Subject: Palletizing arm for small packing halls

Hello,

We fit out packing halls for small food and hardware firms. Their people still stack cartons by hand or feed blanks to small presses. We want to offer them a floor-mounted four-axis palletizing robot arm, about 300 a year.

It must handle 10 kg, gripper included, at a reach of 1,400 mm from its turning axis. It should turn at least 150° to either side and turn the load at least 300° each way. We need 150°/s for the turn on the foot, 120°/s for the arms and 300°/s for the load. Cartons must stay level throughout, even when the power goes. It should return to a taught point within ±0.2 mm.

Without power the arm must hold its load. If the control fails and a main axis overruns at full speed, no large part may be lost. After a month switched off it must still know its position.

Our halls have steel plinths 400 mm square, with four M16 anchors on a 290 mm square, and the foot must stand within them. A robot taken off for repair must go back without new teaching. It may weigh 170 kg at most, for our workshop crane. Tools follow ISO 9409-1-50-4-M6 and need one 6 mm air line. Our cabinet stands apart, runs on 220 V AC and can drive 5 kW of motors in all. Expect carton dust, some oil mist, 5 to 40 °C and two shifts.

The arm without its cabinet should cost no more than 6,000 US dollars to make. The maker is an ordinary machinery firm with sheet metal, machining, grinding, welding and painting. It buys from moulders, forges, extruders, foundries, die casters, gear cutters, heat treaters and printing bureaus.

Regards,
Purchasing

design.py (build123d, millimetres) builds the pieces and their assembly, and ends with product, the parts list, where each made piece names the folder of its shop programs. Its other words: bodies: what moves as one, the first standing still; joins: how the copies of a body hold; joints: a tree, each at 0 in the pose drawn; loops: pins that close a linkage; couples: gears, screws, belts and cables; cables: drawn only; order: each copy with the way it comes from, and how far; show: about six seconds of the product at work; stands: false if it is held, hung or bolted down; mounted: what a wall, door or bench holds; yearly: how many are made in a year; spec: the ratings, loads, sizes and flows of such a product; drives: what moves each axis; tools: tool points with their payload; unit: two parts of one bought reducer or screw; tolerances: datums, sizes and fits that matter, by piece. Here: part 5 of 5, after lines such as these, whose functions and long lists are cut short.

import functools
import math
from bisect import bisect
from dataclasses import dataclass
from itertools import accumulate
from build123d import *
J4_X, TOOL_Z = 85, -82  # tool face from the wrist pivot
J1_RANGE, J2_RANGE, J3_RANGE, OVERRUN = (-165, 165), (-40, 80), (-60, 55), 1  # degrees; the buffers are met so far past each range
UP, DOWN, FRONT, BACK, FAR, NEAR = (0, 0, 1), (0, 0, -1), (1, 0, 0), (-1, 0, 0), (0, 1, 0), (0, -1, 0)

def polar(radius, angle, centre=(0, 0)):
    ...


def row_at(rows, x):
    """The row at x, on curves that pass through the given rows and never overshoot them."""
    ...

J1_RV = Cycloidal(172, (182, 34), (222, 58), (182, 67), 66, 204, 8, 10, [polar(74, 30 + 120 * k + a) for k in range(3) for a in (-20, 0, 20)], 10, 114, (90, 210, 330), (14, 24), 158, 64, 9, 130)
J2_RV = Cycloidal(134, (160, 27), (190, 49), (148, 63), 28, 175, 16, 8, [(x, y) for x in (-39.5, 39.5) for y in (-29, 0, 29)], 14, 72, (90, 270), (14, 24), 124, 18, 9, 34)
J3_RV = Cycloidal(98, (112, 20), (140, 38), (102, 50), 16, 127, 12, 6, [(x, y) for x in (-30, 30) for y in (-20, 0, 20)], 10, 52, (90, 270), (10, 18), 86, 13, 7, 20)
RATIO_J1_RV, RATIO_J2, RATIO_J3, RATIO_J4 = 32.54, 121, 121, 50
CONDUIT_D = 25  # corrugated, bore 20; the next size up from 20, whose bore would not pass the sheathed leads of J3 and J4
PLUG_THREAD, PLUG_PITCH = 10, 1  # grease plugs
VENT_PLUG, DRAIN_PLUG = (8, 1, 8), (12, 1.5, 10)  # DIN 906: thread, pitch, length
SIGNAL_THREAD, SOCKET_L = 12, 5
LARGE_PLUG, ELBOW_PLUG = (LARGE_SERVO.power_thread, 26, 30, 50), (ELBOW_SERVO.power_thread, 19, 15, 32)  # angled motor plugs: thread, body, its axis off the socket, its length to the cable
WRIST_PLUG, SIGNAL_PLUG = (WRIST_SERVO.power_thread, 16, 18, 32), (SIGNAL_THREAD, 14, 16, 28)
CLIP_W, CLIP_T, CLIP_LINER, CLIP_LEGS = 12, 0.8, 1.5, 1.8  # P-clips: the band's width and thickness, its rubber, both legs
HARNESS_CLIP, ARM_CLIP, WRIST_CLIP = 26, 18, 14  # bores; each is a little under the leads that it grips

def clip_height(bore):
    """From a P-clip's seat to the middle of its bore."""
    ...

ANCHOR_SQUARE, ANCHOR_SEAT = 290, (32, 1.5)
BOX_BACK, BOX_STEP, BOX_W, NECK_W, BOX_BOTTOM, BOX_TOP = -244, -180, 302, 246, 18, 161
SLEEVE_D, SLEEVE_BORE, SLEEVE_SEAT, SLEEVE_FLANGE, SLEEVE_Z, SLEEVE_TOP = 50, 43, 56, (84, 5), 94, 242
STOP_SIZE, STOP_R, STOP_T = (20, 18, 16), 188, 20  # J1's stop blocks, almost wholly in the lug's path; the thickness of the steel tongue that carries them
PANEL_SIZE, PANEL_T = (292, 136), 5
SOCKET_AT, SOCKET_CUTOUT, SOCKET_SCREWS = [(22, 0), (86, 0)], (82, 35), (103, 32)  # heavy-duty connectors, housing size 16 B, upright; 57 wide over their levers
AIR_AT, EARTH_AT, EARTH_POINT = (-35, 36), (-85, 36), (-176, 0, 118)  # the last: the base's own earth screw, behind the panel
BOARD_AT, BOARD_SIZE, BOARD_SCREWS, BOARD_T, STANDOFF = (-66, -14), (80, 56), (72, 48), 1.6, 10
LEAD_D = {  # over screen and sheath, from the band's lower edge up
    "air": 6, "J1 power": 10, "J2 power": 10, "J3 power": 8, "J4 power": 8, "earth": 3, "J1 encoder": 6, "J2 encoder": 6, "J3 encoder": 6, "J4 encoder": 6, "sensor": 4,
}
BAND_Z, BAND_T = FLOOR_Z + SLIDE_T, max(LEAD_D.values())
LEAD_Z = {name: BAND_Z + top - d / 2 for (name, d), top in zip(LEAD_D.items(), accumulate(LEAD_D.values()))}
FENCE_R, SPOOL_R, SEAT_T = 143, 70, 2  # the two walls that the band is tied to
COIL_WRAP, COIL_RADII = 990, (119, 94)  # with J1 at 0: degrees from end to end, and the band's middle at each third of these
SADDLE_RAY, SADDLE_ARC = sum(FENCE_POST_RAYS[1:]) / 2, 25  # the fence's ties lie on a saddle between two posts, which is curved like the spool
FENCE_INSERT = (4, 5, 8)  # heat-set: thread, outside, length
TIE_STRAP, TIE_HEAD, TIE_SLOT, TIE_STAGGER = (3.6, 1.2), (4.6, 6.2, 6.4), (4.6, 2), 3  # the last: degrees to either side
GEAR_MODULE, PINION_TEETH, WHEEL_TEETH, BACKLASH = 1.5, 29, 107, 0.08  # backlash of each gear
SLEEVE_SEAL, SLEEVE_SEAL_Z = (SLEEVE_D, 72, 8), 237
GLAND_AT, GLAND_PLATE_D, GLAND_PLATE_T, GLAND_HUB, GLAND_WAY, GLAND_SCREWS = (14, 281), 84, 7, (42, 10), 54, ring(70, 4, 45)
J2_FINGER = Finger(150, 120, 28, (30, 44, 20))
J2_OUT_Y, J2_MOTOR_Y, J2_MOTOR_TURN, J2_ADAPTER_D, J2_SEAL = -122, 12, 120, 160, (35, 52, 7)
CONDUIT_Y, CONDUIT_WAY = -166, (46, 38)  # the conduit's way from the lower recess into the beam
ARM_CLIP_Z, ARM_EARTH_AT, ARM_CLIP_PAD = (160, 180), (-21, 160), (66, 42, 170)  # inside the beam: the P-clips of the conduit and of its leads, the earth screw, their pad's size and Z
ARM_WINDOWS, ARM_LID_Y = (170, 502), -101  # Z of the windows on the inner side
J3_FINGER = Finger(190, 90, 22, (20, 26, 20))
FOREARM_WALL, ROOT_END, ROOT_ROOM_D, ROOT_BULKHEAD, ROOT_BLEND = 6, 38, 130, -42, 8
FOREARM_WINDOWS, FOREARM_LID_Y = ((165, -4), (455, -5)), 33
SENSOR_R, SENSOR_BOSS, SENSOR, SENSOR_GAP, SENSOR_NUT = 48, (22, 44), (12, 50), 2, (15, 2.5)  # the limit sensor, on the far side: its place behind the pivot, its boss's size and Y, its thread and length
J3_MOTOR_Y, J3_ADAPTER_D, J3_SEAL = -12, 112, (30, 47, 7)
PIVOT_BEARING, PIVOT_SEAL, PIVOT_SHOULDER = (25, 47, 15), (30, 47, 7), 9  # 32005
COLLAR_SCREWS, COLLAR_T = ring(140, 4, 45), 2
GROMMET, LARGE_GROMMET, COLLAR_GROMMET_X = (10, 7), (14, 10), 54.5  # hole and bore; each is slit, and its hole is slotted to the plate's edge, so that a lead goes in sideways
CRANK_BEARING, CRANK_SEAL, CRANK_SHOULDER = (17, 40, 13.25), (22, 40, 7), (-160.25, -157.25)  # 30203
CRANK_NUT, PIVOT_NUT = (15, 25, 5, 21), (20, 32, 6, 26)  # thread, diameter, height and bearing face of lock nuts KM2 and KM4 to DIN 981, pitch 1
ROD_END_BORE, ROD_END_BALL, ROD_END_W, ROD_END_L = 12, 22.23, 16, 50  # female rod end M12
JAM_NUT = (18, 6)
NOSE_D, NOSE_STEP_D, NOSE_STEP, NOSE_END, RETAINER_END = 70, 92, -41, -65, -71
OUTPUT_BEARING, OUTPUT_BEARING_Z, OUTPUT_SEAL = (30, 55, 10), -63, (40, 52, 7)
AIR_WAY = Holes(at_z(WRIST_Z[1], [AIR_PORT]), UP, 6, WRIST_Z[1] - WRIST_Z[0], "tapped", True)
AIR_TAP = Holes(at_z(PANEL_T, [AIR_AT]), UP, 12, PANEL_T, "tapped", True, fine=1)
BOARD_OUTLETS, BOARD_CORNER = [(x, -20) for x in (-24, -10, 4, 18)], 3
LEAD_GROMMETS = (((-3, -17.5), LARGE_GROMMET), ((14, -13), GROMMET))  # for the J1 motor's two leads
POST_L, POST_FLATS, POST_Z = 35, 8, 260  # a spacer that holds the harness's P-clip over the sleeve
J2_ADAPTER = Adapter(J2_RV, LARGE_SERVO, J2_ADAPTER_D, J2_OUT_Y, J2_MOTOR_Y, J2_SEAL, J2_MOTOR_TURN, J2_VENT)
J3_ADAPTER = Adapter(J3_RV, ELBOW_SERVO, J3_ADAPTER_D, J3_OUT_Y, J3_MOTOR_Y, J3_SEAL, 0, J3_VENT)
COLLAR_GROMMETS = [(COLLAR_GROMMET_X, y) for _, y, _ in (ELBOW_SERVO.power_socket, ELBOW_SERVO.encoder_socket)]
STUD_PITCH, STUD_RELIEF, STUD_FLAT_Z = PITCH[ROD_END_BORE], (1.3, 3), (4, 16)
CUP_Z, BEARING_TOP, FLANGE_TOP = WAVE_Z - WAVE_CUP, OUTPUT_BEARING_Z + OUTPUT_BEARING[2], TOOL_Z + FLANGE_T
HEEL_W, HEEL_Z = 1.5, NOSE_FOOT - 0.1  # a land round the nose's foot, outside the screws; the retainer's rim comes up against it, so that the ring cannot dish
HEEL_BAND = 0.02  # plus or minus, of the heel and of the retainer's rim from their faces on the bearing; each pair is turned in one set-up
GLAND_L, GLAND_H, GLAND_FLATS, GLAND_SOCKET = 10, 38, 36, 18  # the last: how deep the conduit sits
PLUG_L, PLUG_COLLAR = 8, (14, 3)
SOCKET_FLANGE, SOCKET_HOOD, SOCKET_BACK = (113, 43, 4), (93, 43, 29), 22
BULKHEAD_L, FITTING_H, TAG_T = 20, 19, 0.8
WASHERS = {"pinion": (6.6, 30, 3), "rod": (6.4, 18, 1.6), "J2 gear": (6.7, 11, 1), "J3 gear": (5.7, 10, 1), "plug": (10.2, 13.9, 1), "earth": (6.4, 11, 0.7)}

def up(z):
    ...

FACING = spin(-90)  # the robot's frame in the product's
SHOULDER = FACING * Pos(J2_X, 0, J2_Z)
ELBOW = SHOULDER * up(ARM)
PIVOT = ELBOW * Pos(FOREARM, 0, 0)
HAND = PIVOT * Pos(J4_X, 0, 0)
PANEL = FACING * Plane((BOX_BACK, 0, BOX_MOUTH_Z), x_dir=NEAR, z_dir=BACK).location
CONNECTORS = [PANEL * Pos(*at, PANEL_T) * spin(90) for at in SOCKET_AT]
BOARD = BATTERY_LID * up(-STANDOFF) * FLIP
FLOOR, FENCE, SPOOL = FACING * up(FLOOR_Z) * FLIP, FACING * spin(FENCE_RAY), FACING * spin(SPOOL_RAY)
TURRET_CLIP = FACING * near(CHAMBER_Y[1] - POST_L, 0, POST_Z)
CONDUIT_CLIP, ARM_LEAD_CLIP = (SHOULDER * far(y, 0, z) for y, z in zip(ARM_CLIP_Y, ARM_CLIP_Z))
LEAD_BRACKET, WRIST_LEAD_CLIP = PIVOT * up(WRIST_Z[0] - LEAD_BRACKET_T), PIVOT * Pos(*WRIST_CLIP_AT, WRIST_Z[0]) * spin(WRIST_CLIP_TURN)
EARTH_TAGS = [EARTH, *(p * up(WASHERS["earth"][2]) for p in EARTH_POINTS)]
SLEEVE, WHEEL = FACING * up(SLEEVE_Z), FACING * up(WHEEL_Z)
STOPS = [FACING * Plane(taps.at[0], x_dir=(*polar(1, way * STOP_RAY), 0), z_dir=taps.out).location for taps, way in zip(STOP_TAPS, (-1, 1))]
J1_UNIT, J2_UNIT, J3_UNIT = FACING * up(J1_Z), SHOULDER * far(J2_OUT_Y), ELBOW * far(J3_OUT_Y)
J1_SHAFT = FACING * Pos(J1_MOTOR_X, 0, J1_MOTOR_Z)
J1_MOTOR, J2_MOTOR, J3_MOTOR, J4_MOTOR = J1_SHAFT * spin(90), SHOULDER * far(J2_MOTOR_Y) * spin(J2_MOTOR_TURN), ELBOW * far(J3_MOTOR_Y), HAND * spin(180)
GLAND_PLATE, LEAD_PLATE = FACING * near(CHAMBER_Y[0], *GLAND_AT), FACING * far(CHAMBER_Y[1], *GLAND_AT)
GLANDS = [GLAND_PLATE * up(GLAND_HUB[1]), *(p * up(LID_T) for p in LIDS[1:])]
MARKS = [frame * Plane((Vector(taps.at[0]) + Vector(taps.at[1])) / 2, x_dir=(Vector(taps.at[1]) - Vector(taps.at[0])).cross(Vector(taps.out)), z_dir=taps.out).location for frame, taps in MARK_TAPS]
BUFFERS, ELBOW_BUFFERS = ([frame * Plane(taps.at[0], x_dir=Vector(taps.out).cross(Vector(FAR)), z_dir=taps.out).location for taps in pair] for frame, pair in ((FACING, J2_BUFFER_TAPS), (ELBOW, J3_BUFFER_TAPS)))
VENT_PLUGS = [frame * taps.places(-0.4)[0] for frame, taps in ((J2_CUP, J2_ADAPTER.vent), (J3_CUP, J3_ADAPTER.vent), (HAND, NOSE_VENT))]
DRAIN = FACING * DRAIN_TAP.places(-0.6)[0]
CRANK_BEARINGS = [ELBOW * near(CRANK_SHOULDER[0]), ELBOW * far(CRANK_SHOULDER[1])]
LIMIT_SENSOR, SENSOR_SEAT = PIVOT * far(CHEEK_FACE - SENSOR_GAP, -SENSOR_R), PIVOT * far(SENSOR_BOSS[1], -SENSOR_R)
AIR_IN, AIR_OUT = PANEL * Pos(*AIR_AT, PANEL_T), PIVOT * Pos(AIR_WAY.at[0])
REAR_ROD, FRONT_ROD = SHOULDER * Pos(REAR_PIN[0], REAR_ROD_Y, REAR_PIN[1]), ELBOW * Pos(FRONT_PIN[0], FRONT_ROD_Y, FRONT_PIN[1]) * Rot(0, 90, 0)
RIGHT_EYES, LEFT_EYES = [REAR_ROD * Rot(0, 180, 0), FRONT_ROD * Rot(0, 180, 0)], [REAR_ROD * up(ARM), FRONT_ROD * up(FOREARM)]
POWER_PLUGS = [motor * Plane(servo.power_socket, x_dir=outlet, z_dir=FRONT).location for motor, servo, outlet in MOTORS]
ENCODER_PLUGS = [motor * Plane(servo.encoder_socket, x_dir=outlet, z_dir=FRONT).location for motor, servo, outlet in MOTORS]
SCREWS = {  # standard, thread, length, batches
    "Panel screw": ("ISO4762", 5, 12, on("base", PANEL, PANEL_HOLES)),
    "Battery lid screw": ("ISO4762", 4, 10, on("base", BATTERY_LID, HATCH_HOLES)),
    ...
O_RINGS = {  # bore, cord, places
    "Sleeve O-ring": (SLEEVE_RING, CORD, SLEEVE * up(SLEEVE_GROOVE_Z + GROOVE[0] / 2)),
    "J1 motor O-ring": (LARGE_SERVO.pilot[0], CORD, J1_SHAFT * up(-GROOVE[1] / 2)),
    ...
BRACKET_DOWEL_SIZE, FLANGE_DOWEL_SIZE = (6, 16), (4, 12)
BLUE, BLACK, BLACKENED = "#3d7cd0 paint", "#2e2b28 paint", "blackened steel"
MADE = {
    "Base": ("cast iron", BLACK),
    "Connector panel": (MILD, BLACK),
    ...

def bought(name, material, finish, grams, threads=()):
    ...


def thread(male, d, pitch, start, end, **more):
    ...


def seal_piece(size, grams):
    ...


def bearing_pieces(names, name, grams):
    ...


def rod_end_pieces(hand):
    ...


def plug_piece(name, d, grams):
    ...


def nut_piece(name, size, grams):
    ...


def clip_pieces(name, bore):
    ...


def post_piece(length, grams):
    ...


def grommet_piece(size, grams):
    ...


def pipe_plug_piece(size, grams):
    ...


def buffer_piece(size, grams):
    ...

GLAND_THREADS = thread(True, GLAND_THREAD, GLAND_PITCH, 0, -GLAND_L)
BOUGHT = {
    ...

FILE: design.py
    "Encoder plug": plug_piece("8 poles, shielded, 30 V 2 A", SIGNAL_THREAD, 26),
    "Power connector": bought("heavy-duty panel connector, housing 16 B with two levers, modular insert: 6 poles of 40 A, 16 poles of 16 A and earth, 400 V", "aluminium", "grey paint", 260),
    "Signal connector": bought("heavy-duty panel connector, housing 16 B with two levers, 40 poles, 250 V 10 A", "aluminium", "grey paint", 240),
    **bearing_pieces(("Gear bearing outer ring", "Gear bearing inner ring"), "thin section bearing 60 x 78 x 10, radial, 11.4 kN", (49, 55)),
    **bearing_pieces(("Crank bearing cup", "Crank bearing cone"), "taper roller bearing 30203, 17 x 40 x 13.25", (29, 48)),
    **bearing_pieces(("Pivot bearing cup", "Pivot bearing cone"), "taper roller bearing 32005, 25 x 47 x 15", (36, 74)),
    **bearing_pieces(("Output bearing outer ring", "Output bearing inner ring"), "crossed roller bearing 30 x 55 x 10, split outer ring, 8.36 kN", (71, 49)),
    "Sleeve seal": seal_piece(SLEEVE_SEAL, 33),
    "J2 seal": seal_piece(J2_SEAL, 17),
    "J3 seal": seal_piece(J3_SEAL, 15),
    "Crank seal": seal_piece(CRANK_SEAL, 12),
    "Pivot seal": seal_piece(PIVOT_SEAL, 15),
    "Output seal": seal_piece(OUTPUT_SEAL, 13),
    **{name: {"bought": f"ORING {bore}x{cord}"} for name, (bore, cord, *_) in O_RINGS.items()},
    **rod_end_pieces("right"),
    **rod_end_pieces("left"),
    "Right-hand jam nut": {"bought": f"ISO4035 M{ROD_END_BORE}", "finish": "chrome"},
    "Left-hand jam nut": bought("thin hexagon nut M12, left-hand", "steel", "chrome", 8, thread(False, ROD_END_BORE, STUD_PITCH, 0, JAM_NUT[1], hand="left")),
    "Crank nut": nut_piece("KM2", CRANK_NUT, 10),
    "Pivot nut": nut_piece("KM4", PIVOT_NUT, 19),
    "Earth nut": {"bought": "ISO4032 M6"},
    "Earth tag": bought("ring terminal M6, 2.5 mm2", "copper", "tin", 2),
    "Earth washer": bought("serrated lock washer DIN6798 A 6.4", "steel", "zinc steel", 0.4),
    "Standoff": bought("brass board spacer M3 x 10 with stud", "brass", "brass", 2, thread(True, 3, 0.5, 0, -6) + thread(False, 3, 0.5, STANDOFF, STANDOFF - 6)),
    "Conduit gland": bought(f"conduit fitting with strain relief gland M32 x 1.5, swivelling, for corrugated conduit {CONDUIT_D}, grips leads of 15 to 21 mm, nylon", "PA6", "black plastic", 34, GLAND_THREADS),  # the rubber inserts of both glands are drawn as one bore
    "Lead gland": bought("cable gland M32 x 1.5 with three-hole insert, nylon", "PA6", "black plastic", 30, GLAND_THREADS),
    **clip_pieces("Clip", HARNESS_CLIP),
    **clip_pieces("Conduit clip", CONDUIT_D),
    **clip_pieces("Arm clip", ARM_CLIP),
    **clip_pieces("Wrist clip", WRIST_CLIP),
    "Clip post": post_piece(POST_L, 12),
    "Fence insert": {"bought": "INSERT M{0}x{2}".format(*FENCE_INSERT)},
    **{f"{size} tie": {**bought(f"cable tie {TIE_STRAP[0]} x 140, nylon, 180 N", "PA66", "black plastic", 0.7), "flexible": True} for size in ("Large", "Middle", "Small")},
    "Limit sensor": bought("fail-safe inductive sensor M{} x 1 x {}, 4 mm, 24 V, two safety outputs, PL d".format(*SENSOR), "brass", "nickel", 28, thread(True, SENSOR[0], 1, 0, -SENSOR[1])),
    "Sensor nut": bought("hex lock nut M12x1, {} across flats, {} high".format(*SENSOR_NUT), "brass", "nickel", 1.7, thread(False, SENSOR[0], 1, 0, SENSOR_NUT[1])),
    "Grommet": grommet_piece(GROMMET, 1),
    "Large grommet": grommet_piece(LARGE_GROMMET, 1.2),
    "Grease plug": bought("screw plug DIN908 M10 x 1", "steel", BLACKENED, 8, thread(True, PLUG_THREAD, PLUG_PITCH, 0, -PLUG_L)),
    "Vent plug": pipe_plug_piece(VENT_PLUG, 2.5),
    "Drain plug": pipe_plug_piece(DRAIN_PLUG, 7),
    "Plug seal": bought("copper sealing washer DIN7603 A 10 x 14 x 1", "copper", "copper", 0.6),
    **{f"{axis} gear seal": bought("bonded seal M{}, {} x {} x {}, nitrile".format(cup.servo.end_screw, *WASHERS[f"{axis} gear"]), "steel", "zinc steel", 0.3) for axis, cup in (("J2", J2_ADAPTER), ("J3", J3_ADAPTER))},
    "Air bulkhead": bought("push-in bulkhead union M12 x 1, 6 mm tube, 10 bar", "brass", "nickel", 28, thread(True, AIR_TAP.d, 1, 0, -BULKHEAD_L)),
    "Air fitting": bought("push-in pneumatic fitting M6, 6 mm tube, straight, 10 bar", "brass", "nickel", 11, thread(True, AIR_WAY.d, 1, 0, -5)),
    "Buffer": buffer_piece(J2_FINGER.buffer, 46),
    "Elbow buffer": buffer_piece(J3_FINGER.buffer, 17),
    "Stop block": buffer_piece(STOP_SIZE, 10),
    "Pinion washer": bought("shaft end washer 6.6 x 30 x 3", "steel", "bright steel", 16),
    "Eye washer": bought("large washer ISO7093 M6", "steel", "chrome", 3),
    "Bracket dowel": {"bought": "ISO2338 {}x{}".format(*BRACKET_DOWEL_SIZE)},
    "Flange dowel": {"bought": "ISO2338 {}x{}".format(*FLANGE_DOWEL_SIZE)},
    **{name: {"bought": f"{standard} M{d}x{length}", "finish": "zinc steel" if name in ("Eye screw", "Mark screw", "Earth stud", "Earth screw") else BLACKENED} for name, (standard, d, length, *_) in SCREWS.items()},
}


def copies(text):
    """Names of copies from a list such as "Base, Buffer 3 4": the first copy where no number is given."""
    names = []
    for item in text.split(", "):
        piece = item.rstrip("0123456789 ")
        names += [f"{piece}-{k}" for k in item[len(piece) :].split() or [1]]
    return names


def batch(name, k=0):
    counts = [0, *accumulate(len(places) for _, places in SCREWS[name][3:])]
    return [f"{name}-{i + 1}" for i in range(counts[k], counts[k + 1])]


def spot(frame, at=(0, 0, 0)):
    return [round(v, 3) + 0 for v in (frame * Pos(at)).position]


def way(direction, frame=FACING):
    return [round(v, 4) + 0 for v in (frame * Pos(direction)).position - frame.position]


def body_of(name, text):
    return copies(text) + [copy for screw, (_, _, _, *batches) in SCREWS.items() for k, (carrier, _) in enumerate(batches) if carrier == name for copy in batch(screw, k)]


BODIES = {  # the reducers' spur gears and the bearings' balls and rollers spin in use; here they ride on their carriers
    "base": "Base, Connector panel, Signal connector, Power connector, Air bulkhead, Earth tag 1 2, Earth washer 1, Earth nut, Battery lid, Standoff 1 2 3 4, Battery board, Floor plate, Stop tongue, Stop block 1 2, Drain plug, Zero mark 5, "
    "Cable sleeve, Sleeve liner 1 2, Sleeve O-ring, Slide sheet, Coil fence, Fence insert 1 2, Large tie 1, Middle tie 1, Small tie 1 2, J1 reducer carrier, J1 reducer spur gear 1 2 3, J1 output O-ring, J1 reducer bearing outer ring",
    "turret": "Turret, J1 reducer case, J1 case O-ring, Gear bearing outer ring 1, Sleeve seal, Large servo stator 1 2, Large servo brake 1 2, Large servo encoder 1 2, Large power plug 1 2, "
    "J1 motor O-ring, Encoder plug 1 2, Plug seal 1 2, Grease plug 1 2, Gland plate, Conduit gland 1, Lead plate, Large grommet 1, Grommet 1, Clip post, Clip band, Clip liner, Spool fork, Spool tube, Spool web, Spool rim, Large tie 2, Middle tie 2, Small tie 3 4, "
    "Bracket foot, Rod bracket, Bracket dowel, Rod pin 1, Eye washer 1, Right-hand rod end ball 1, Shoulder adapter, Vent plug 1, J2 seal, J2 reducer case, J2 case O-ring, Shoulder cap, Buffer 1 2, Zero mark 1 6",
    "centre gear": "J1 reducer centre gear, Centre wheel, Gear bearing inner ring, J1 reducer bearing inner ring",
    "J1 rotor": "Large servo rotor 1, Large servo key 1, Pinion, Pinion washer",
    "J2 rotor": "Large servo rotor 2, Large servo key 2, J2 reducer input gear, J2 gear seal",
    "lower arm": "Lower arm, Pressure plate 1 2, J2 reducer carrier, J2 reducer spur gear 1 2, J2 output O-ring, J3 reducer carrier, J3 reducer spur gear 1 2, J3 output O-ring, Grease plug 3 4, Blind lid, Gland lid 1, "
    "Plug seal 3 4, J2 grease O-ring 1 2, J3 grease O-ring 1 2, Conduit gland 2, Conduit clip band, Conduit clip liner, Arm clip band, Arm clip liner, Earth washer 2, Earth tag 3, Zero mark 2 3, Elbow stub, Crank bearing cone 1 2, Crank spacer, Crank nut",
    "forearm": "Forearm, Elbow adapter, Vent plug 2, J3 seal, J3 reducer case, J3 case O-ring, Elbow servo stator, Elbow servo brake, Elbow servo encoder, Elbow power plug, Encoder plug 3, Motor collar, Large grommet 2, Grommet 2, "
    "Gland lid 2 3, Conduit gland 3, Lead gland, Limit sensor, Sensor nut, Elbow buffer 1 2, Zero mark 4, Pivot bearing cup 1 2, Pivot seal 1 2",
    "J3 rotor": "Elbow servo rotor, Elbow servo key, J3 reducer input gear, J3 gear seal",
    "crank": "Bell crank, Crank bearing cup 1 2, Crank seal, Crank cap, Rod pin 2 3, Eye washer 2 3, Left-hand rod end ball 1, Right-hand rod end ball 2",
    "rear rod": "Rear tube, Right-hand stud 1, Left-hand stud 1, Right-hand jam nut 1, Left-hand jam nut 1, Right-hand rod end 1, Left-hand rod end 1",
    "front rod": "Front tube, Right-hand stud 2, Left-hand stud 2, Right-hand jam nut 2, Left-hand jam nut 2, Right-hand rod end 2, Left-hand rod end 2",
    "wrist": "Wrist, Wrist pin, Wrist sleeve, Pivot bearing cone 1 2, Pivot spacer, Pivot nut, Wrist cap, Limit vane, Lead bracket, Wrist clip band, Wrist clip liner, Rod pin 4, Eye washer 4, Left-hand rod end ball 2, Air fitting, Wrist servo stator, Wrist servo brake, "
    "Wrist servo encoder, Wrist power plug, Encoder plug 4, J4 motor O-ring, Circular spline, Spline O-ring, Nose, Vent plug 3, Output bearing outer ring, Retainer, Retainer O-ring, Output seal",
    "J4 rotor": "Wrist servo rotor, Wrist servo key, Wave generator, Wave generator washer",
    "flange": "Tool flange, Output shaft, Flexspline, Clamp ring, Output bearing inner ring, Flange dowel, Flange O-ring",
}


def joined(how, *pairs):
    """Each pair: the copy that holds, then those that it holds."""
    return [[held, names[0], how] for names in map(copies, pairs) for held in names[1:]]


def hinge(name, parent, child, frame, axis, limits=None, **more):
    return {"name": name, "type": "hinge", "on": parent, "moves": child, "at": spot(frame), "axis": way(axis), **({"range": list(limits)} if limits else {}), **more}


def put(text, direction=None, travel=0):
    names = [text] if text[0] == "@" else copies(text)
    return {"put": names, **({"from": way(direction), "travel": travel} if direction else {})}


def group(name, steps, direction, travel, **more):
    """Built aside, then put in."""
    return [{"group": name, "steps": steps}, {**put("@" + name, direction, travel), **more}]


def drive(name, k=0, above=8):
    return {"put": batch(name, k), "from": way(UP, SCREWS[name][3 + k][1][0]), "travel": SCREWS[name][2] + above}


def fit(text, place, travel):
    """Put in along its own axis."""
    return {"put": copies(text), "from": way(UP, place), "travel": travel}


def tie_on(text):
    return {"put": copies(text), "in_place": "tied"}


def plug_in(text, plug):
    return fit(text, plug, SOCKET_L + 1)


def servo(size, k=1):
    return [put(", ".join(f"{size} servo {part} {k}" for part in ("stator", "rotor", "brake", "encoder")))]


def key_in(size, frame, k=1):
    return {"put": copies(f"{size} servo key {k}"), "from": way(FRONT, frame), "travel": 8}


def reducer(axis):
    return put(f"{axis} reducer case, {axis} reducer carrier, {axis} reducer spur gear 1 2")


def rod(name, k, along, back):
    ends = [(hand, direction) for hand, direction in (("Right", back), ("Left", along))]
    steps = [step for hand, direction in ends for step in (put(f"{hand}-hand stud {k}", direction, 25), put(f"{hand}-hand jam nut {k}", direction, 30), put(f"{hand}-hand rod end {k}, {hand}-hand rod end ball {k}", direction, 25))]
    return group(f"{name.lower()} rod", [put(f"{name} tube"), *steps], NEAR, 25)


ORDER = [
    put("Base"),
    fit("Drain plug", DRAIN, 15), fit("Zero mark 5", MARKS[4], 10), drive("Mark screw", 4),
    *group("turret", [
        put("Turret"), drive("Fixture plug"), put("Sleeve seal", DOWN, 80),
        *group("J1 reducer", [
            put("J1 reducer case, J1 reducer carrier, J1 reducer spur gear 1 2 3, J1 reducer bearing outer ring, J1 reducer bearing inner ring"),
            put("J1 case O-ring", UP, 30), put("J1 output O-ring", DOWN, 10),
            *group("centre gear", [
                put("J1 reducer centre gear"), put("Centre wheel", UP, 30), drive("Wheel screw"),
                put("Gear bearing outer ring 1, Gear bearing inner ring 1", UP, 15),  # pressed on by its inner ring, with the gear standing on the anvil
            ], UP, 30),  # pressed into the lower bearing, whose inner ring a tube backs through the carrier's bore
        ], DOWN, 70),  # the upper bearing's outer ring slides into the turret
        drive("J1 case screw"), put("Plug seal 1", NEAR, 5), put("Grease plug 1", NEAR, 12), put("Plug seal 2", FAR, 5), put("Grease plug 2", FAR, 12),
    ], UP, 80),
    drive("J1 output screw"),
    *group("sleeve", [put("Cable sleeve"), put("Sleeve O-ring", UP, 145), put("Sleeve liner 1", UP, 25), put("Sleeve liner 2", DOWN, 25)], DOWN, 250), drive("Sleeve screw"),
    *group("spool", [put("Spool rim"), put("Spool web", UP, 10), put("Spool tube", UP, 10), tie_on("Large tie 2, Middle tie 2, Small tie 3 4")], DOWN, 260),  # with the harness in it
    {"put": copies("Spool fork"), "path": [way((0, -30, 0)), way((10, 0, 28.5)), way((0, 120, 0))]},
    *group("floor", [
        put("Coil fence"), put("Fence insert 1 2", DOWN, 10), tie_on("Large tie 1, Middle tie 1, Small tie 1 2"), put("Slide sheet", DOWN, 10), put("Floor plate", DOWN, 10), drive("Floor screw", 1),
    ], DOWN, 90),
    drive("Floor screw", 0), put("Earth washer 1", BACK, 80), put("Earth tag 2", BACK, 80), drive("Earth screw", 0),
    *group("stop", [put("Stop tongue"), fit("Stop block 1", STOPS[0], 25), drive("Stop screw", 0, 22), fit("Stop block 2", STOPS[1], 25), drive("Stop screw", 1, 22)], BACK, 80), drive("Tongue screw"),
    put("J1 motor O-ring", UP, 10),
    *group("J1 motor", [*servo("Large", 1), key_in("Large", J1_SHAFT, 1), put("Pinion", DOWN, 55), put("Pinion washer", DOWN, 10), drive("Pinion screw")], UP, 80),
    drive("Large motor screw", 0), plug_in("Large power plug 1, Encoder plug 1", POWER_PLUGS[0]),
    *group("J2 drive", [
        put("Shoulder adapter"), put("J2 seal", FAR, 55), fit("Vent plug 1", VENT_PLUGS[0], 12),
        *group("J2 reducer", [reducer("J2"), put("J2 case O-ring", FAR, 35), put("J2 output O-ring", NEAR, 10)], NEAR, 35),
    ], NEAR, 90),
    drive("J2 case screw"),
    *group("J2 motor", [*servo("Large", 2), key_in("Large", J2_MOTOR, 2), put("J2 reducer input gear", NEAR, 55), put("J2 gear seal", NEAR, 5), drive("J2 gear screw")], FAR, 200),
    drive("Large motor screw", 1), plug_in("Large power plug 2, Encoder plug 2", POWER_PLUGS[1]),
    put("Shoulder cap", FAR, 70), drive("Shoulder cap screw"),
    fit("Buffer 1", BUFFERS[0], 20), drive("Buffer screw", 0, 22), fit("Buffer 2", BUFFERS[1], 20), drive("Buffer screw", 1, 22),
    put("Zero mark 1", FRONT, 10), drive("Mark screw", 0), put("Zero mark 6", FAR, 10), drive("Mark screw", 5),
    *group("lead plate", [put("Lead plate"), put("Large grommet 1, Grommet 1", FAR, 8), put("Clip post", NEAR, 10), drive("Clip screw", 0)], FAR, 45), drive("Lead plate screw"),
    {"put": copies("Clip band, Clip liner"), "path": [way((0, 0, GLAND_AT[1] - POST_Z - 6)), way((9, -10, 0)), way((0, -160, 0))]}, drive("Clip screw", 1),
    put("Gland plate", NEAR, 20), drive("Gland plate screw"), put("Conduit gland 1", NEAR, 12),
    put("Bracket dowel", UP, 15),
    *group("bracket", [put("Bracket foot"), put("Rod bracket", UP, 20), put("Rod pin 1", NEAR, 20), drive("Pin screw", 0)], UP, 20), drive("Bracket screw"),
    *group("lower arm", [
        put("Lower arm"), put("Conduit clip band, Conduit clip liner", FAR, 120), put("Arm clip band, Arm clip liner", FAR, 120), drive("Clip screw", 2),
        put("Earth washer 2", FAR, 120), put("Earth tag 3", FAR, 120), drive("Earth screw", 1),
        put("Blind lid, Gland lid 1", FAR, 15), drive("Lid screw", 0), drive("Lid screw", 1), put("Conduit gland 2", FAR, 12),
        put("Zero mark 2 3", FRONT, 10), drive("Mark screw", 1), drive("Mark screw", 2),
        put("J2 grease O-ring 1 2", FAR, 60), put("J3 grease O-ring 1 2", FAR, 50),
    ], NEAR, 110, turn={"at": spot(SHOULDER), "axis": way(FAR), "angle": 55}),  # it goes on leaning forward, so that its lower lug passes the chamber
    put("Pressure plate 1 2", NEAR, 60), drive("J2 output screw"), put("Plug seal 3", NEAR, 60), put("Grease plug 3", NEAR, 70),
    *group("forearm", [
        put("Forearm"),
        *group("J3 drive", [
            put("Elbow adapter"), put("J3 seal", FAR, 35), fit("Vent plug 2", VENT_PLUGS[1], 12),
            *group("J3 reducer", [reducer("J3"), put("J3 case O-ring", FAR, 30), put("J3 output O-ring", NEAR, 10)], NEAR, 30),
        ], NEAR, 65),
        drive("J3 case screw"),
        *group("collar", [put("Motor collar"), put("Large grommet 2, Grommet 2", FAR, 8)], FAR, 15), drive("Collar screw"),
        *group("J3 motor", [*servo("Elbow"), key_in("Elbow", J3_MOTOR), put("J3 reducer input gear", NEAR, 35), put("J3 gear seal", NEAR, 5), drive("J3 gear screw")], FAR, 110),
        drive("J3 motor screw"), plug_in("Elbow power plug, Encoder plug 3", POWER_PLUGS[2]),
        put("Gland lid 2 3", FAR, 15), drive("Lid screw", 2), drive("Lid screw", 3), put("Conduit gland 3, Lead gland", FAR, 12), put("Limit sensor", FAR, 35), put("Sensor nut", FAR, 25),
        fit("Elbow buffer 1", ELBOW_BUFFERS[0], 20), drive("Buffer screw", 2, 22), fit("Elbow buffer 2", ELBOW_BUFFERS[1], 20), drive("Buffer screw", 3, 22),
        put("Zero mark 4", FRONT, 10), drive("Mark screw", 3),
        put("Pivot bearing cup 1, Pivot bearing cone 1", NEAR, 30), put("Pivot seal 1", NEAR, 12),
        put("Pivot spacer", FAR, 45), put("Pivot bearing cup 2, Pivot bearing cone 2", FAR, 30), put("Pivot seal 2", FAR, 12),
    ], FAR, 60),
    put("Elbow stub", NEAR, 80), drive("J3 output screw"), put("Plug seal 4", NEAR, 30), put("Grease plug 4", NEAR, 40),
    *group("wrist", [
        put("Wrist"), put("Rod pin 4", NEAR, 20), drive("Pin screw", 3), put("Air fitting", UP, 10), put("J4 motor O-ring", UP, 10),
        *group("J4 motor", [*servo("Wrist"), key_in("Wrist", HAND)], UP, 50),
        put("Wave generator", DOWN, 30), put("Wave generator washer", DOWN, 10), drive("Wave generator screw"),
        *group("J4 output", [
            put("Nose"), fit("Vent plug 3", VENT_PLUGS[2], 12), put("Output bearing outer ring, Output bearing inner ring", DOWN, 15),
            *group("retainer", [put("Retainer"), put("Output seal", DOWN, 10), put("Retainer O-ring", UP, 10)], DOWN, 10), drive("Retainer screw"),
            put("Output shaft", UP, 60), put("Flange dowel", DOWN, 15), *group("tool flange", [put("Tool flange"), put("Flange O-ring", UP, 10)], DOWN, 15), drive("Flange screw"),
            put("Flexspline", UP, 35), put("Clamp ring", UP, 35), drive("Flexspline screw"), put("Circular spline", UP, 15), put("Spline O-ring", UP, 15),
        ], DOWN, 20),
        drive("Spline screw"), drive("J4 motor screw"), plug_in("Wrist power plug, Encoder plug 4", POWER_PLUGS[3]),
    ], FRONT, 70),
    put("Wrist pin", NEAR, 145), drive("Disc screw", 1), put("Wrist sleeve", FAR, 55), put("Pivot nut", FAR, 12), put("Limit vane", FAR, 13), put("Wrist cap", FAR, 15), drive("Wrist cap screw"),
    *group("lead bracket", [put("Lead bracket"), put("Wrist clip band, Wrist clip liner", UP, 10), drive("Clip screw", 3)], DOWN, 15), drive("Lead bracket screw"),
    *rod("Rear", 1, UP, DOWN), put("Eye washer 1", NEAR, 8), drive("Eye screw", 0),
    *rod("Front", 2, FRONT, BACK), put("Eye washer 4", NEAR, 8), drive("Eye screw", 3),
    *group("crank", [
        put("Bell crank"), put("Crank bearing cup 1, Crank bearing cone 1", NEAR, 30), put("Crank spacer", FAR, 30), put("Crank bearing cup 2, Crank bearing cone 2", FAR, 30), put("Crank seal", FAR, 12),
        put("Rod pin 2 3", FAR, 20), drive("Pin screw", 1), drive("Pin screw", 2),
    ], NEAR, 120),
    put("Crank nut", NEAR, 15), put("Crank cap", NEAR, 10), drive("Disc screw", 0), put("Eye washer 2 3", FAR, 8), drive("Eye screw", 1), drive("Eye screw", 2),
    *group("panel", [
        put("Connector panel"), put("Signal connector, Power connector, Air bulkhead", BACK, 30), drive("Connector screw"), drive("Earth stud"), put("Earth tag", FRONT, 15), put("Earth nut", FRONT, 15),
    ], BACK, 130),
    drive("Panel screw"),
    *group("battery", [put("Battery lid"), put("Standoff 1 2 3 4", FRONT, 10), put("Battery board", FRONT, 20), drive("Board screw")], BACK, 40), drive("Battery lid screw"),
]


def run(carrier, frame, *stops):
    """Points of a cable on one body: each a place and the cable's direction there."""
    return [[carrier, spot(frame, at), way(Vector(direction).normalized(), frame)] for at, direction in stops]


def into(carrier, plug, size):
    _, _, rise, length = size
    return run(carrier, plug, ((length, 0, rise), BACK))


def onto(carrier, tag):
    return run(carrier, tag, ((18, 0, 2.6), BACK))


def beside(route, aside):
    """A lead that keeps its place beside the route's middle; aside: that place at the route's first point."""
    points, aside, before = [], Vector(aside), Vector(route[0][2])
    for carrier, at, direction in route:
        ahead = Vector(direction)
        aside -= (before + ahead) * (aside.dot(ahead) / (1 + before.dot(ahead)))
        points, before = [*points, [carrier, [round(v, 3) + 0 for v in Vector(at) + aside], direction]], ahead
    return points


def cable(d, finish, *runs):
    return {"d": d, "finish": finish, "through": [point for points in runs for point in points]}


POWER, SIGNAL, CONDUIT = "#d86a1c plastic", "#3c8a46 plastic", "#2e2b28 plastic"
EARTH_WIRE, BATTERY_WIRE, SENSOR_WIRE = "#b9c437 plastic", "red plastic", "#d8c020 plastic"
INSERT_X = BOX_BACK - PANEL_T + SOCKET_BACK
LEADS = {  # finish; its place in the harness where this stands upright (26.6 across), in the conduits (19) and in the wrist's loop (14.6)
    "J1 power": (POWER, (-1.6, 8.1)),
    "J1 encoder": (SIGNAL, (6.4, 8.1)),
    "J2 power": (POWER, (8.3, 0.3)),
    "J2 encoder": (SIGNAL, (7, -7.6)),
    "J3 power": (POWER, (-8.5, 2.4), (-3.9, 3.8)),
    "J3 encoder": (SIGNAL, (-0.1, -10.3), (3.4, -5.5)),
    "J4 power": (CONDUIT, (-5.5, -5.9), (-3.5, -4.2), (-0.4, 3.3)),
    "J4 encoder": (CONDUIT, (-1.9, 0.1), (3, 4.6), (-2.6, -3.4)),
    "air": (CONDUIT, (1.8, -4.6), (6.4, -0.3), (3.3, -2.7)),
    "earth": (EARTH_WIRE, (-8.1, 7.9), (-0.3, 7.9)),
    "sensor": (SENSOR_WIRE, (-10.9, -3.1), (0.8, 0)),
}


def lead(name, *runs):
    return cable(LEAD_D[name], LEADS[name][0], *runs)


def gripped(carrier, clip, bore, along):
    return run(carrier, clip, *(((0, k * along[1] * CLIP_W / 2, clip_height(bore)), along) for k in (-1, 1)))


def coil(name):
    """A lead's way in the band, from just before the fence's ties to just past the spool's; these draw it in to their walls."""
    outer, inner, drawn_in = FENCE_R + BAND_T / 2, SPOOL_R + BAND_T / 2, (BAND_T - LEAD_D[name]) / 2
    rows = [(-10, outer), *((COIL_WRAP * k / 3, r) for k, r in enumerate((outer, *COIL_RADII, inner))), (COIL_WRAP + 10, inner)]
    at = lambda turn: Vector(*polar(row_at(rows, turn)[1] - (0 if 0 < turn < COIL_WRAP else drawn_in), SADDLE_RAY + turn), LEAD_Z[name])
    stops = [(at(turn), at(turn + 1) - at(turn - 1)) for turn in (*range(-5, COIL_WRAP, 40), COIL_WRAP + 5)]
    return run("base", FENCE, *stops[:-1]) + run("turret", FENCE, stops[-1])

FROM_PANEL = {  # to the fence, in loops whose slack lets the panel come out; the other leads keep beside these
    "J2 power": run(
        "base", FACING, ((INSERT_X, -SOCKET_AT[1][0], 68), FRONT), ((-194, -66, 61), (0.4, 0.85, -0.25)), ((-205, -25, 48), (-0.8, 0.6, -0.15)),
        ((-208, 32, 47), (0.75, 0.65, 0.05)), ((-159, 30, 48), (0.7, -0.7, -0.05)), ((-142, -48, 36), (0.3, -0.9, -0.05)),
    ),
    "J3 encoder": run(
        "base", FACING, ((INSERT_X, -SOCKET_AT[0][0], 100), FRONT), ((-202, 11, 92), (-0.15, 0.85, -0.2)), ((-197, 50, 84), (0.65, 0.7, -0.1)),
        ((-146, 11, 83), (-0.2, -0.9, 0.15)), ((-136, -52, 73), (0.35, -1, 0)),
    ),
    "air": run("base", AIR_IN, ((0, 0, -BULKHEAD_L), DOWN)) + run("base", FACING, ((-183, 52, 125), (0.8, 0.6, -0.1)), ((-143, 61, 41), (-0.05, -0.75, -0.65)), ((-143, -29, 13), (0.2, -1, -0.05))),
}
IN_SPOOL = {  # the leads part behind the spool's ties and turn up into its tube
    "air": (((-41, -10, 22), (0.7, -0.35, 0.55)), ((-32, -14, 29), (0.7, -0.3, 0.55))),
    "J1 power": (((-62, -7, 13), (0.6, -0.8, -0.05)), ((-5, -14, 46), (0.35, 0.6, 0.7))),
    "J2 power": (((-72, 15, 26), (-0.05, -0.95, -0.15)), ((-4, -27, 44), (0.65, 0.55, 0.6))),
    "J3 power": (((-62, -5, 32), (0.65, -0.75, -0.05)), ((-17, -7, 56), (0.35, 0.65, 0.7))),
    "J4 power": (((-71, 24, 44), (-0.3, -0.9, -0.15)), ((-26, -25, 52), (0.8, 0.25, 0.6))),
    "earth": (((-52, -4, 29), (0.85, -0.4, -0.3)), ((-8, 7, 76), (-0.05, 0.1, 1))),
    "J1 encoder": (((-69, 16, 52), (-0.05, -0.95, -0.3)), ((3, 0, 52), (0.35, 0.45, 0.8))),
    "J2 encoder": (((-71, 21, 60), (-0.3, -0.95, -0.15)), ((-15, -33, 49), (0.8, 0.35, 0.5))),
    "J3 encoder": (((-67, -7, 59), (0.2, -0.85, -0.25)), ((-9, -23, 61), (0.55, 0.65, 0.55))),
    "J4 encoder": (((-68, 30, 74), (-0.55, -0.85, 0)), ((-23, -15, 59), (0.85, 0.4, 0.2))),
    "sensor": (((-74, 0, 75), (0.1, -0.95, -0.3)), ((-18, -13, 67), (0.55, 0.65, 0.55))),
}


def riser(name, *onward):
    """From the panel, round the coil and up the spool's tube to the turret's clip."""
    guide, place = name if name == "air" else "J2 power" if "power" in name or name == "earth" else "J3 encoder", LEADS[name][1]
    loop = beside(coil(guide)[:1] + FROM_PANEL[guide][::-1], (0, 0, LEAD_Z[name] - LEAD_Z[guide]))[:0:-1]
    tube = run("turret", FACING, *IN_SPOOL[name], ((*place, SLEEVE_Z), UP))
    return lead(name, loop, coil(name), tube, beside(gripped("turret", TURRET_CLIP, HARNESS_CLIP, FAR), way((*place, 0))), *onward)


def through_lead_plate(k):
    return run("turret", LEAD_PLATE, ((*LEAD_GROMMETS[k][0], COLLAR_T / 2), UP))


SHOULDER_CONDUIT = [  # 375 from its fitting to its clip: no bend is under 65 in J2's range
    *run("turret", GLANDS[0], ((0, 0, GLAND_H - GLAND_SOCKET), UP), ((0, 0, GLAND_H), UP)),
    *run("turret", FACING, ((49, -244, 302), (0.75, -0.4, 0.55))),
    *run("lower arm", SHOULDER, ((-17, -236, -23), (0.3, 0.45, 0.85)), ((-4, -181, 81), (-0.05, 0.4, 0.9))),
    *gripped("lower arm", CONDUIT_CLIP, CONDUIT_D, NEAR),
]
ELBOW_CONDUIT = [  # 460 between its fittings: no bend is under 62 in J3's range
    *run("lower arm", GLANDS[1], ((0, 0, GLAND_H - GLAND_SOCKET), UP), ((0, 0, GLAND_H), UP)),
    *run("lower arm", ELBOW, ((-17, 58, -132), (-0.2, 0.95, 0.2)), ((25, 157, -84), (0.8, 0.45, 0.4))),
    *run("forearm", ELBOW, ((143, 143, -30), (0.65, -0.6, 0.4))),
    *run("forearm", GLANDS[2], ((0, 0, GLAND_H), DOWN), ((0, 0, GLAND_H - GLAND_SOCKET), DOWN)),
]
WRIST_LOOP = [  # 245 from the gland to the clip: no bend is under 62 at any angle of the forearm
    *run("forearm", GLANDS[3], ((0, 0, 0), UP), ((0, 0, GLAND_H - 10), UP)),
    *run("forearm", PIVOT, ((-110, 145, -19), (0.7, 0.7, -0.1)), ((-30, 160, -19), (0.9, -0.35, 0.15))),
    *gripped("wrist", WRIST_LEAD_CLIP, WRIST_CLIP, NEAR),
]
TO_ARM = [*run("turret", GLANDS[0], ((0, 0, -30), UP)), *SHOULDER_CONDUIT, *run("lower arm", SHOULDER, ((0, CONDUIT_Y, ARM_CLIP_Z[1] + CLIP_W / 2), UP))]
TO_FOREARM = [
    *TO_ARM, *run("lower arm", SHOULDER, ((0, CONDUIT_Y + 8, ARM_WINDOWS[1] - 62), UP)), *run("lower arm", GLANDS[1], ((0, 0, 0), UP)),
    *ELBOW_CONDUIT, *run("forearm", GLANDS[2], ((0, 0, -GLAND_L), DOWN)),
]
TO_TIP = [*TO_FOREARM, *run("forearm", ELBOW, *(((x + way * 50, -8, z), FRONT) for (x, z), way in zip(FOREARM_WINDOWS, (1, -1))))]


def trunk(name, route, *onward):
    """A lead that goes on from the turret through the conduits."""
    (x, y), aside = LEADS[name][1:3]
    return riser(name, run("turret", FACING, ((x + 5, -39, 304 + y), (0.15, -1, -0.05))), beside(route, way((*aside, 0), GLANDS[0])), *onward)


def to_elbow_motor(name, grommet, plug, size, *stops):
    x, y = grommet
    return trunk(name, TO_FOREARM, run("forearm", ELBOW, *stops, ((x + 0.5, ROOT_END, -y), (0.15, 1, 0))), into("forearm", plug, size))


def to_wrist(name, end, *stops):
    return trunk(name, TO_TIP, beside(WRIST_LOOP, way((*LEADS[name][3], 0), GLANDS[3])), run("wrist", PIVOT, *stops), end)


# Supply, all from the controller's cabinet through the two panel connectors: motor phases from four servo drives on 220 V AC (J1 and J2 7 A, 21 A peak;
# J3 4.5 A, 13 A peak; J4 2.8 A, 8 A peak), brakes 24 V DC (0.9, 0.9, 0.5 and 0.3 A) from the drives' brake outputs, encoders 5 V, 0.15 A each, from the drives.
# The battery board gives the encoders 3.6 V, 40 uA each, while the cabinet is off. The cabinet's two-channel stop circuit cuts the drives, and the brakes close.
# The limit sensor takes 24 V DC, 30 mA, by the yellow lead; its two outputs go into that stop circuit, beside the stop button.
# Each motor has an orange lead (phases, earth, brake pair) and a green one (encoder, battery pair); those of J4 and the air tube are black.
# All are robot cable for 360 degrees a metre and moving bends of 7.5 diameters, sheathed in polyurethane. J1 only bends them, in the band, and never tighter than the spool.
# Those of J3 and J4, the sensor's and the air tube cross J2 and J3, and the arm's earth wire J2 alone, in two black conduits: closed, finely corrugated polyurethane 25 x 20
# for moving bends of 60, which swivels in its fittings. The leads are gripped on both sides of every joint, by the fittings' inserts, by P-clips or by ties.
# The harness goes in from below with its spool and fence; the leads are drawn on to the motors, and their crimp contacts are latched into the plugs and the panel's inserts last.
# Each drive guards its motor against overload, behind the cabinet's breaker. The red battery leads join the encoder leads at the signal connector.
# Three earth wires leave the power connector: to the panel's stud, to the base and to the lower arm. The motors' earth cores bond turret, forearm and wrist.
CABLES = [
    riser("J1 power", run("turret", FACING, ((5, 28, 296), (0.3, 0.9, 0.35))), through_lead_plate(0), run("turret", FACING, ((-43, 103, 287), (-1, 0, 0.15))), into("turret", POWER_PLUGS[0], LARGE_PLUG)),
    riser("J1 encoder", run("turret", FACING, ((15, 23, 291), (0.45, 0.8, 0.35))), through_lead_plate(1), run("turret", FACING, ((-27, 94, 311), (-0.9, 0.3, 0.3)), ((-99, 97, 337), (-0.4, -0.5, 0.75))), into("turret", ENCODER_PLUGS[0], SIGNAL_PLUG)),
    riser("J2 power", run("turret", FACING, ((24, 12, 295), (0.75, 0.55, 0.35)), ((49, 27, 292), (0.9, 0.2, -0.45)), ((87, 45, 291), (0.65, 0.7, 0.25))), into("turret", POWER_PLUGS[1], LARGE_PLUG)),
    riser("J2 encoder", run("turret", FACING, ((23, 0, 291), (0.8, 0.45, 0.35)), ((62, 22, 293), (0.8, 0.6, 0.15)), ((77, 73, 312), (0.2, 0.95, 0.3))), into("turret", ENCODER_PLUGS[1], SIGNAL_PLUG)),
    to_elbow_motor("J3 power", COLLAR_GROMMETS[0], POWER_PLUGS[2], ELBOW_PLUG, ((143, -12, 17), (-0.9, -0.4, 0.25)), ((73, 1, 15), (-0.9, 0.5, 0))),
    to_elbow_motor("J3 encoder", COLLAR_GROMMETS[1], ENCODER_PLUGS[2], SIGNAL_PLUG, ((141, -1, -16), (-0.95, -0.25, -0.05)), ((69, 10, -14), (-0.9, 0.45, 0))),
    to_wrist("J4 power", into("wrist", POWER_PLUGS[3], WRIST_PLUG), ((49, 68, 22), (0.35, 0, 0.95)), ((46, 63, 55), (-0.35, -0.5, 0.8))),
    to_wrist("J4 encoder", into("wrist", ENCODER_PLUGS[3], SIGNAL_PLUG), ((35, 76, 15), (0, -0.4, 0.9)), ((33, 56, 71), (0.2, -0.25, 0.95))),
    to_wrist("air", run("wrist", AIR_OUT, ((0, 0, FITTING_H), DOWN)), ((27, 81, 8), (0.1, -0.35, 0.95)), ((24, 81, 45), (0.2, -0.3, 0.95)), ((36, 63, 58), (0.55, -0.85, -0.1))),
    trunk("sensor", TO_TIP, run("forearm", ELBOW, ((430, -12, -2), (1, -0.2, 0)), ((515, -14, -2), (1, 0.1, 0))), run("forearm", LIMIT_SENSOR, ((0, 0, -SENSOR[1]), UP))),
    trunk("earth", TO_ARM, run("lower arm", SHOULDER, ((-16, -154, 220), (-0.75, -0.25, 0.65)), ((-29, -165, 221), (-0.45, -0.75, -0.5))), onto("lower arm", EARTH_TAGS[2])),
    cable(CONDUIT_D, CONDUIT, SHOULDER_CONDUIT),
    cable(CONDUIT_D, CONDUIT, ELBOW_CONDUIT),
    lead("earth", run("base", CONNECTORS[1], ((34, 4, -SOCKET_BACK), DOWN)), run("base", PANEL, ((55, 40, -42), BACK), ((-20, 46, -44), BACK), ((EARTH_AT[0] + 38, 39, -20), (-0.3, -0.2, 0.9))), onto("base", EARTH_TAGS[0])),
    lead("earth", run("base", CONNECTORS[1], ((24, 4, -SOCKET_BACK), DOWN)), run("base", FACING, ((-208, -50, 120), FAR), ((-214, 60, 120), FAR), ((-198, 84, 118), FRONT), ((-181, 58, 118), NEAR)), onto("base", EARTH_TAGS[1])),  # its slack lets the panel come out
    *[cable(2.5, BATTERY_WIRE, run("base", BOARD, ((x, y, BOARD_T + 7), UP)), run("base", PANEL, ((-12, 20 + 3 * k, -50 + 3 * k), FRONT)), run("base", CONNECTORS[0], ((26 + 3 * k, 6, -SOCKET_BACK), UP))) for k, (x, y) in enumerate(BOARD_OUTLETS)],
]

product = {
    "name": "Four-axis palletizing robot, 10 kg",
    "yearly": 300,
    "pieces": {**{name: {"folder": name.lower().replace(" ", "_").replace("-", "_"), "material": material, "finish": finish} for name, (material, finish) in MADE.items()}, **BOUGHT},
    "bodies": {name: body_of(name, text) for name, text in BODIES.items()},
    "joins": [
        *joined("weld", "Bracket foot, Rod bracket", "Spool web, Spool tube, Spool rim", "Rear tube, Right-hand stud 1, Left-hand stud 1", "Front tube, Right-hand stud 2, Left-hand stud 2"),
        *joined("press", "Turret, Sleeve seal, Bracket dowel", "J1 reducer centre gear, Gear bearing inner ring, J1 reducer bearing inner ring", "Cable sleeve, Sleeve liner 1 2"),
        *joined("press", "Shoulder adapter, J2 seal", "Elbow adapter, J3 seal", "Retainer, Output seal", "Output shaft, Flange dowel"),  # lip seals and dowels are drawn at their nominal size, without their oversize
        *joined("press", "Bell crank, Crank bearing cup 1 2, Crank seal", "Forearm, Pivot bearing cup 1 2, Pivot seal 1 2"),  # their cones slide on
        *joined("press", "Large servo rotor 1, Large servo key 1", "Large servo rotor 2, Large servo key 2", "Elbow servo rotor, Elbow servo key", "Wrist servo rotor, Wrist servo key"),  # as supplied, in P9 keyways
        *joined("snap", "Motor collar, Large grommet 2, Grommet 2", "Lead plate, Large grommet 1, Grommet 1"),
        *joined("press", "Coil fence, Fence insert 1 2"),  # melted in; they are drawn without their knurl
        *joined("tie", "Coil fence, Large tie 1, Middle tie 1, Small tie 1 2", "Spool rim, Large tie 2, Middle tie 2, Small tie 3 4"),
    ],
    "joints": [
        hinge("J1", "base", "turret", J1_UNIT * up(J1_RV.neck[1]), UP, J1_RANGE),
        # The controller also keeps J2 + J3 between -20 and 70. One degree beyond, the wrist's vane leaves the limit sensor, which opens the stop circuit whatever the encoders say;
        # from full speed the brakes then stop the forearm within about 12 degrees, before anything meets and short of the front parallelogram's dead point
        hinge("J2", "turret", "lower arm", J2_UNIT * up(J2_RV.neck[1]), FAR, J2_RANGE),
        hinge("J3", "lower arm", "forearm", J3_UNIT * up(J3_RV.neck[1]), FAR, J3_RANGE),
        hinge("J4", "wrist", "flange", HAND * up(BEARING_TOP - 5), UP, (-360, 360)),
        hinge("crank", "lower arm", "crank", CRANK_BEARINGS[0], FAR),
        hinge("wrist pivot", "forearm", "wrist", PIVOT, FAR),
        hinge("rear rod", "turret", "rear rod", REAR_ROD, FAR),  # the four rod ends are ball joints that work as hinges here
        hinge("front rod", "crank", "front rod", FRONT_ROD, FAR),
        hinge("centre gear", "turret", "centre gear", WHEEL, UP),
        hinge("J1 rotor", "turret", "J1 rotor", J1_MOTOR, UP),
        hinge("J2 rotor", "turret", "J2 rotor", J2_MOTOR, FAR),
        hinge("J3 rotor", "forearm", "J3 rotor", J3_MOTOR, FAR),
        hinge("J4 rotor", "wrist", "J4 rotor", J4_MOTOR, UP),
    ],
    "loops": [{"between": [name, carrier], "at": spot(eye), "axis": way(FAR)} for name, carrier, eye in zip(("rear rod", "front rod"), ("crank", "wrist"), LEFT_EYES)],
    "couples": [
        {"follows": "centre gear", "drive": "J1", "ratio": -RATIO_J1_RV, "between": copies("J1 reducer centre gear, J1 reducer spur gear"), "unit": True},
        {"follows": "J1 rotor", "drive": "centre gear", "ratio": -WHEEL_TEETH / PINION_TEETH, "between": copies("Pinion, Centre wheel")},
        {"follows": "J2 rotor", "drive": "J2", "ratio": RATIO_J2, "between": copies("J2 reducer input gear, J2 reducer spur gear"), "unit": True},
        {"follows": "J3 rotor", "drive": "J3", "ratio": -RATIO_J3, "between": copies("J3 reducer input gear, J3 reducer spur gear"), "unit": True},
        {"follows": "J4 rotor", "drive": "J4", "ratio": -RATIO_J4, "between": copies("Wave generator, Flexspline"), "unit": True},
    ],
    "drives": [  # the reducers' ratings; the motors give more at 78 % efficiency, and their drives limit the peak. Buffers stand 1 degree past the ranges of J1 to J3
        {"joint": "J1", "by": copies("Large servo stator 1, Large servo rotor 1"), "rated": 490, "peak": 1200, "speed": 170, "brake": True},
        {"joint": "J2", "by": copies("Large servo stator 2, Large servo rotor 2"), "rated": 410, "peak": 1000, "speed": 140, "brake": True},
        {"joint": "J3", "by": copies("Elbow servo stator, Elbow servo rotor"), "rated": 167, "peak": 412, "speed": 180, "brake": True},
        {"joint": "J4", "by": copies("Wrist servo stator, Wrist servo rotor"), "rated": 35, "peak": 70, "speed": 360, "brake": True},
    ],
    "tools": [{"on": "Tool flange-1", "at": spot(HAND, (0, 0, TOOL_Z)), "payload_kg": 10}],
    "tolerances": {
        name: {"datums": [[OUTPUT_BEARING[1] / 2 - 2, 0, seat], [OUTPUT_BEARING[1] / 2, 0, OUTPUT_BEARING_Z - 0.7]], "features": [{"at": [(NOSE_D - HEEL_W) / 2, 0, land], "place": HEEL_BAND}]}
        for name, seat, land in (("Nose", BEARING_TOP, HEEL_Z), ("Retainer", OUTPUT_BEARING_Z, NOSE_END))
    },
    "cables": CABLES,
    "order": ORDER,
    "show": [
        {"move": {"J1": -70, "J2": 10, "J3": -5}, "seconds": 0.9},
        {"move": {"J2": 50, "J3": 5}, "seconds": 0.8},
        {"move": {"J2": -10, "J3": 5}, "seconds": 0.9},
        {"move": {"J1": 100, "J4": 180}, "seconds": 1.3},
        {"move": {"J2": 55, "J3": -30}, "seconds": 0.8},
        {"move": {"J2": 15, "J3": -20}, "seconds": 0.6},
        {"move": {"J1": 0, "J2": 0, "J3": 0, "J4": 0}, "seconds": 0.9},
    ],
    "stands": False,
    "mounted": ["Base-1"],
    "spec": {"grams": 140000, "volts": 220, "watts": 4150, "mates": [["Tool flange-1", "PCD 50"], ["Base-1", f"holes {ANCHOR_SQUARE}"]]},
}
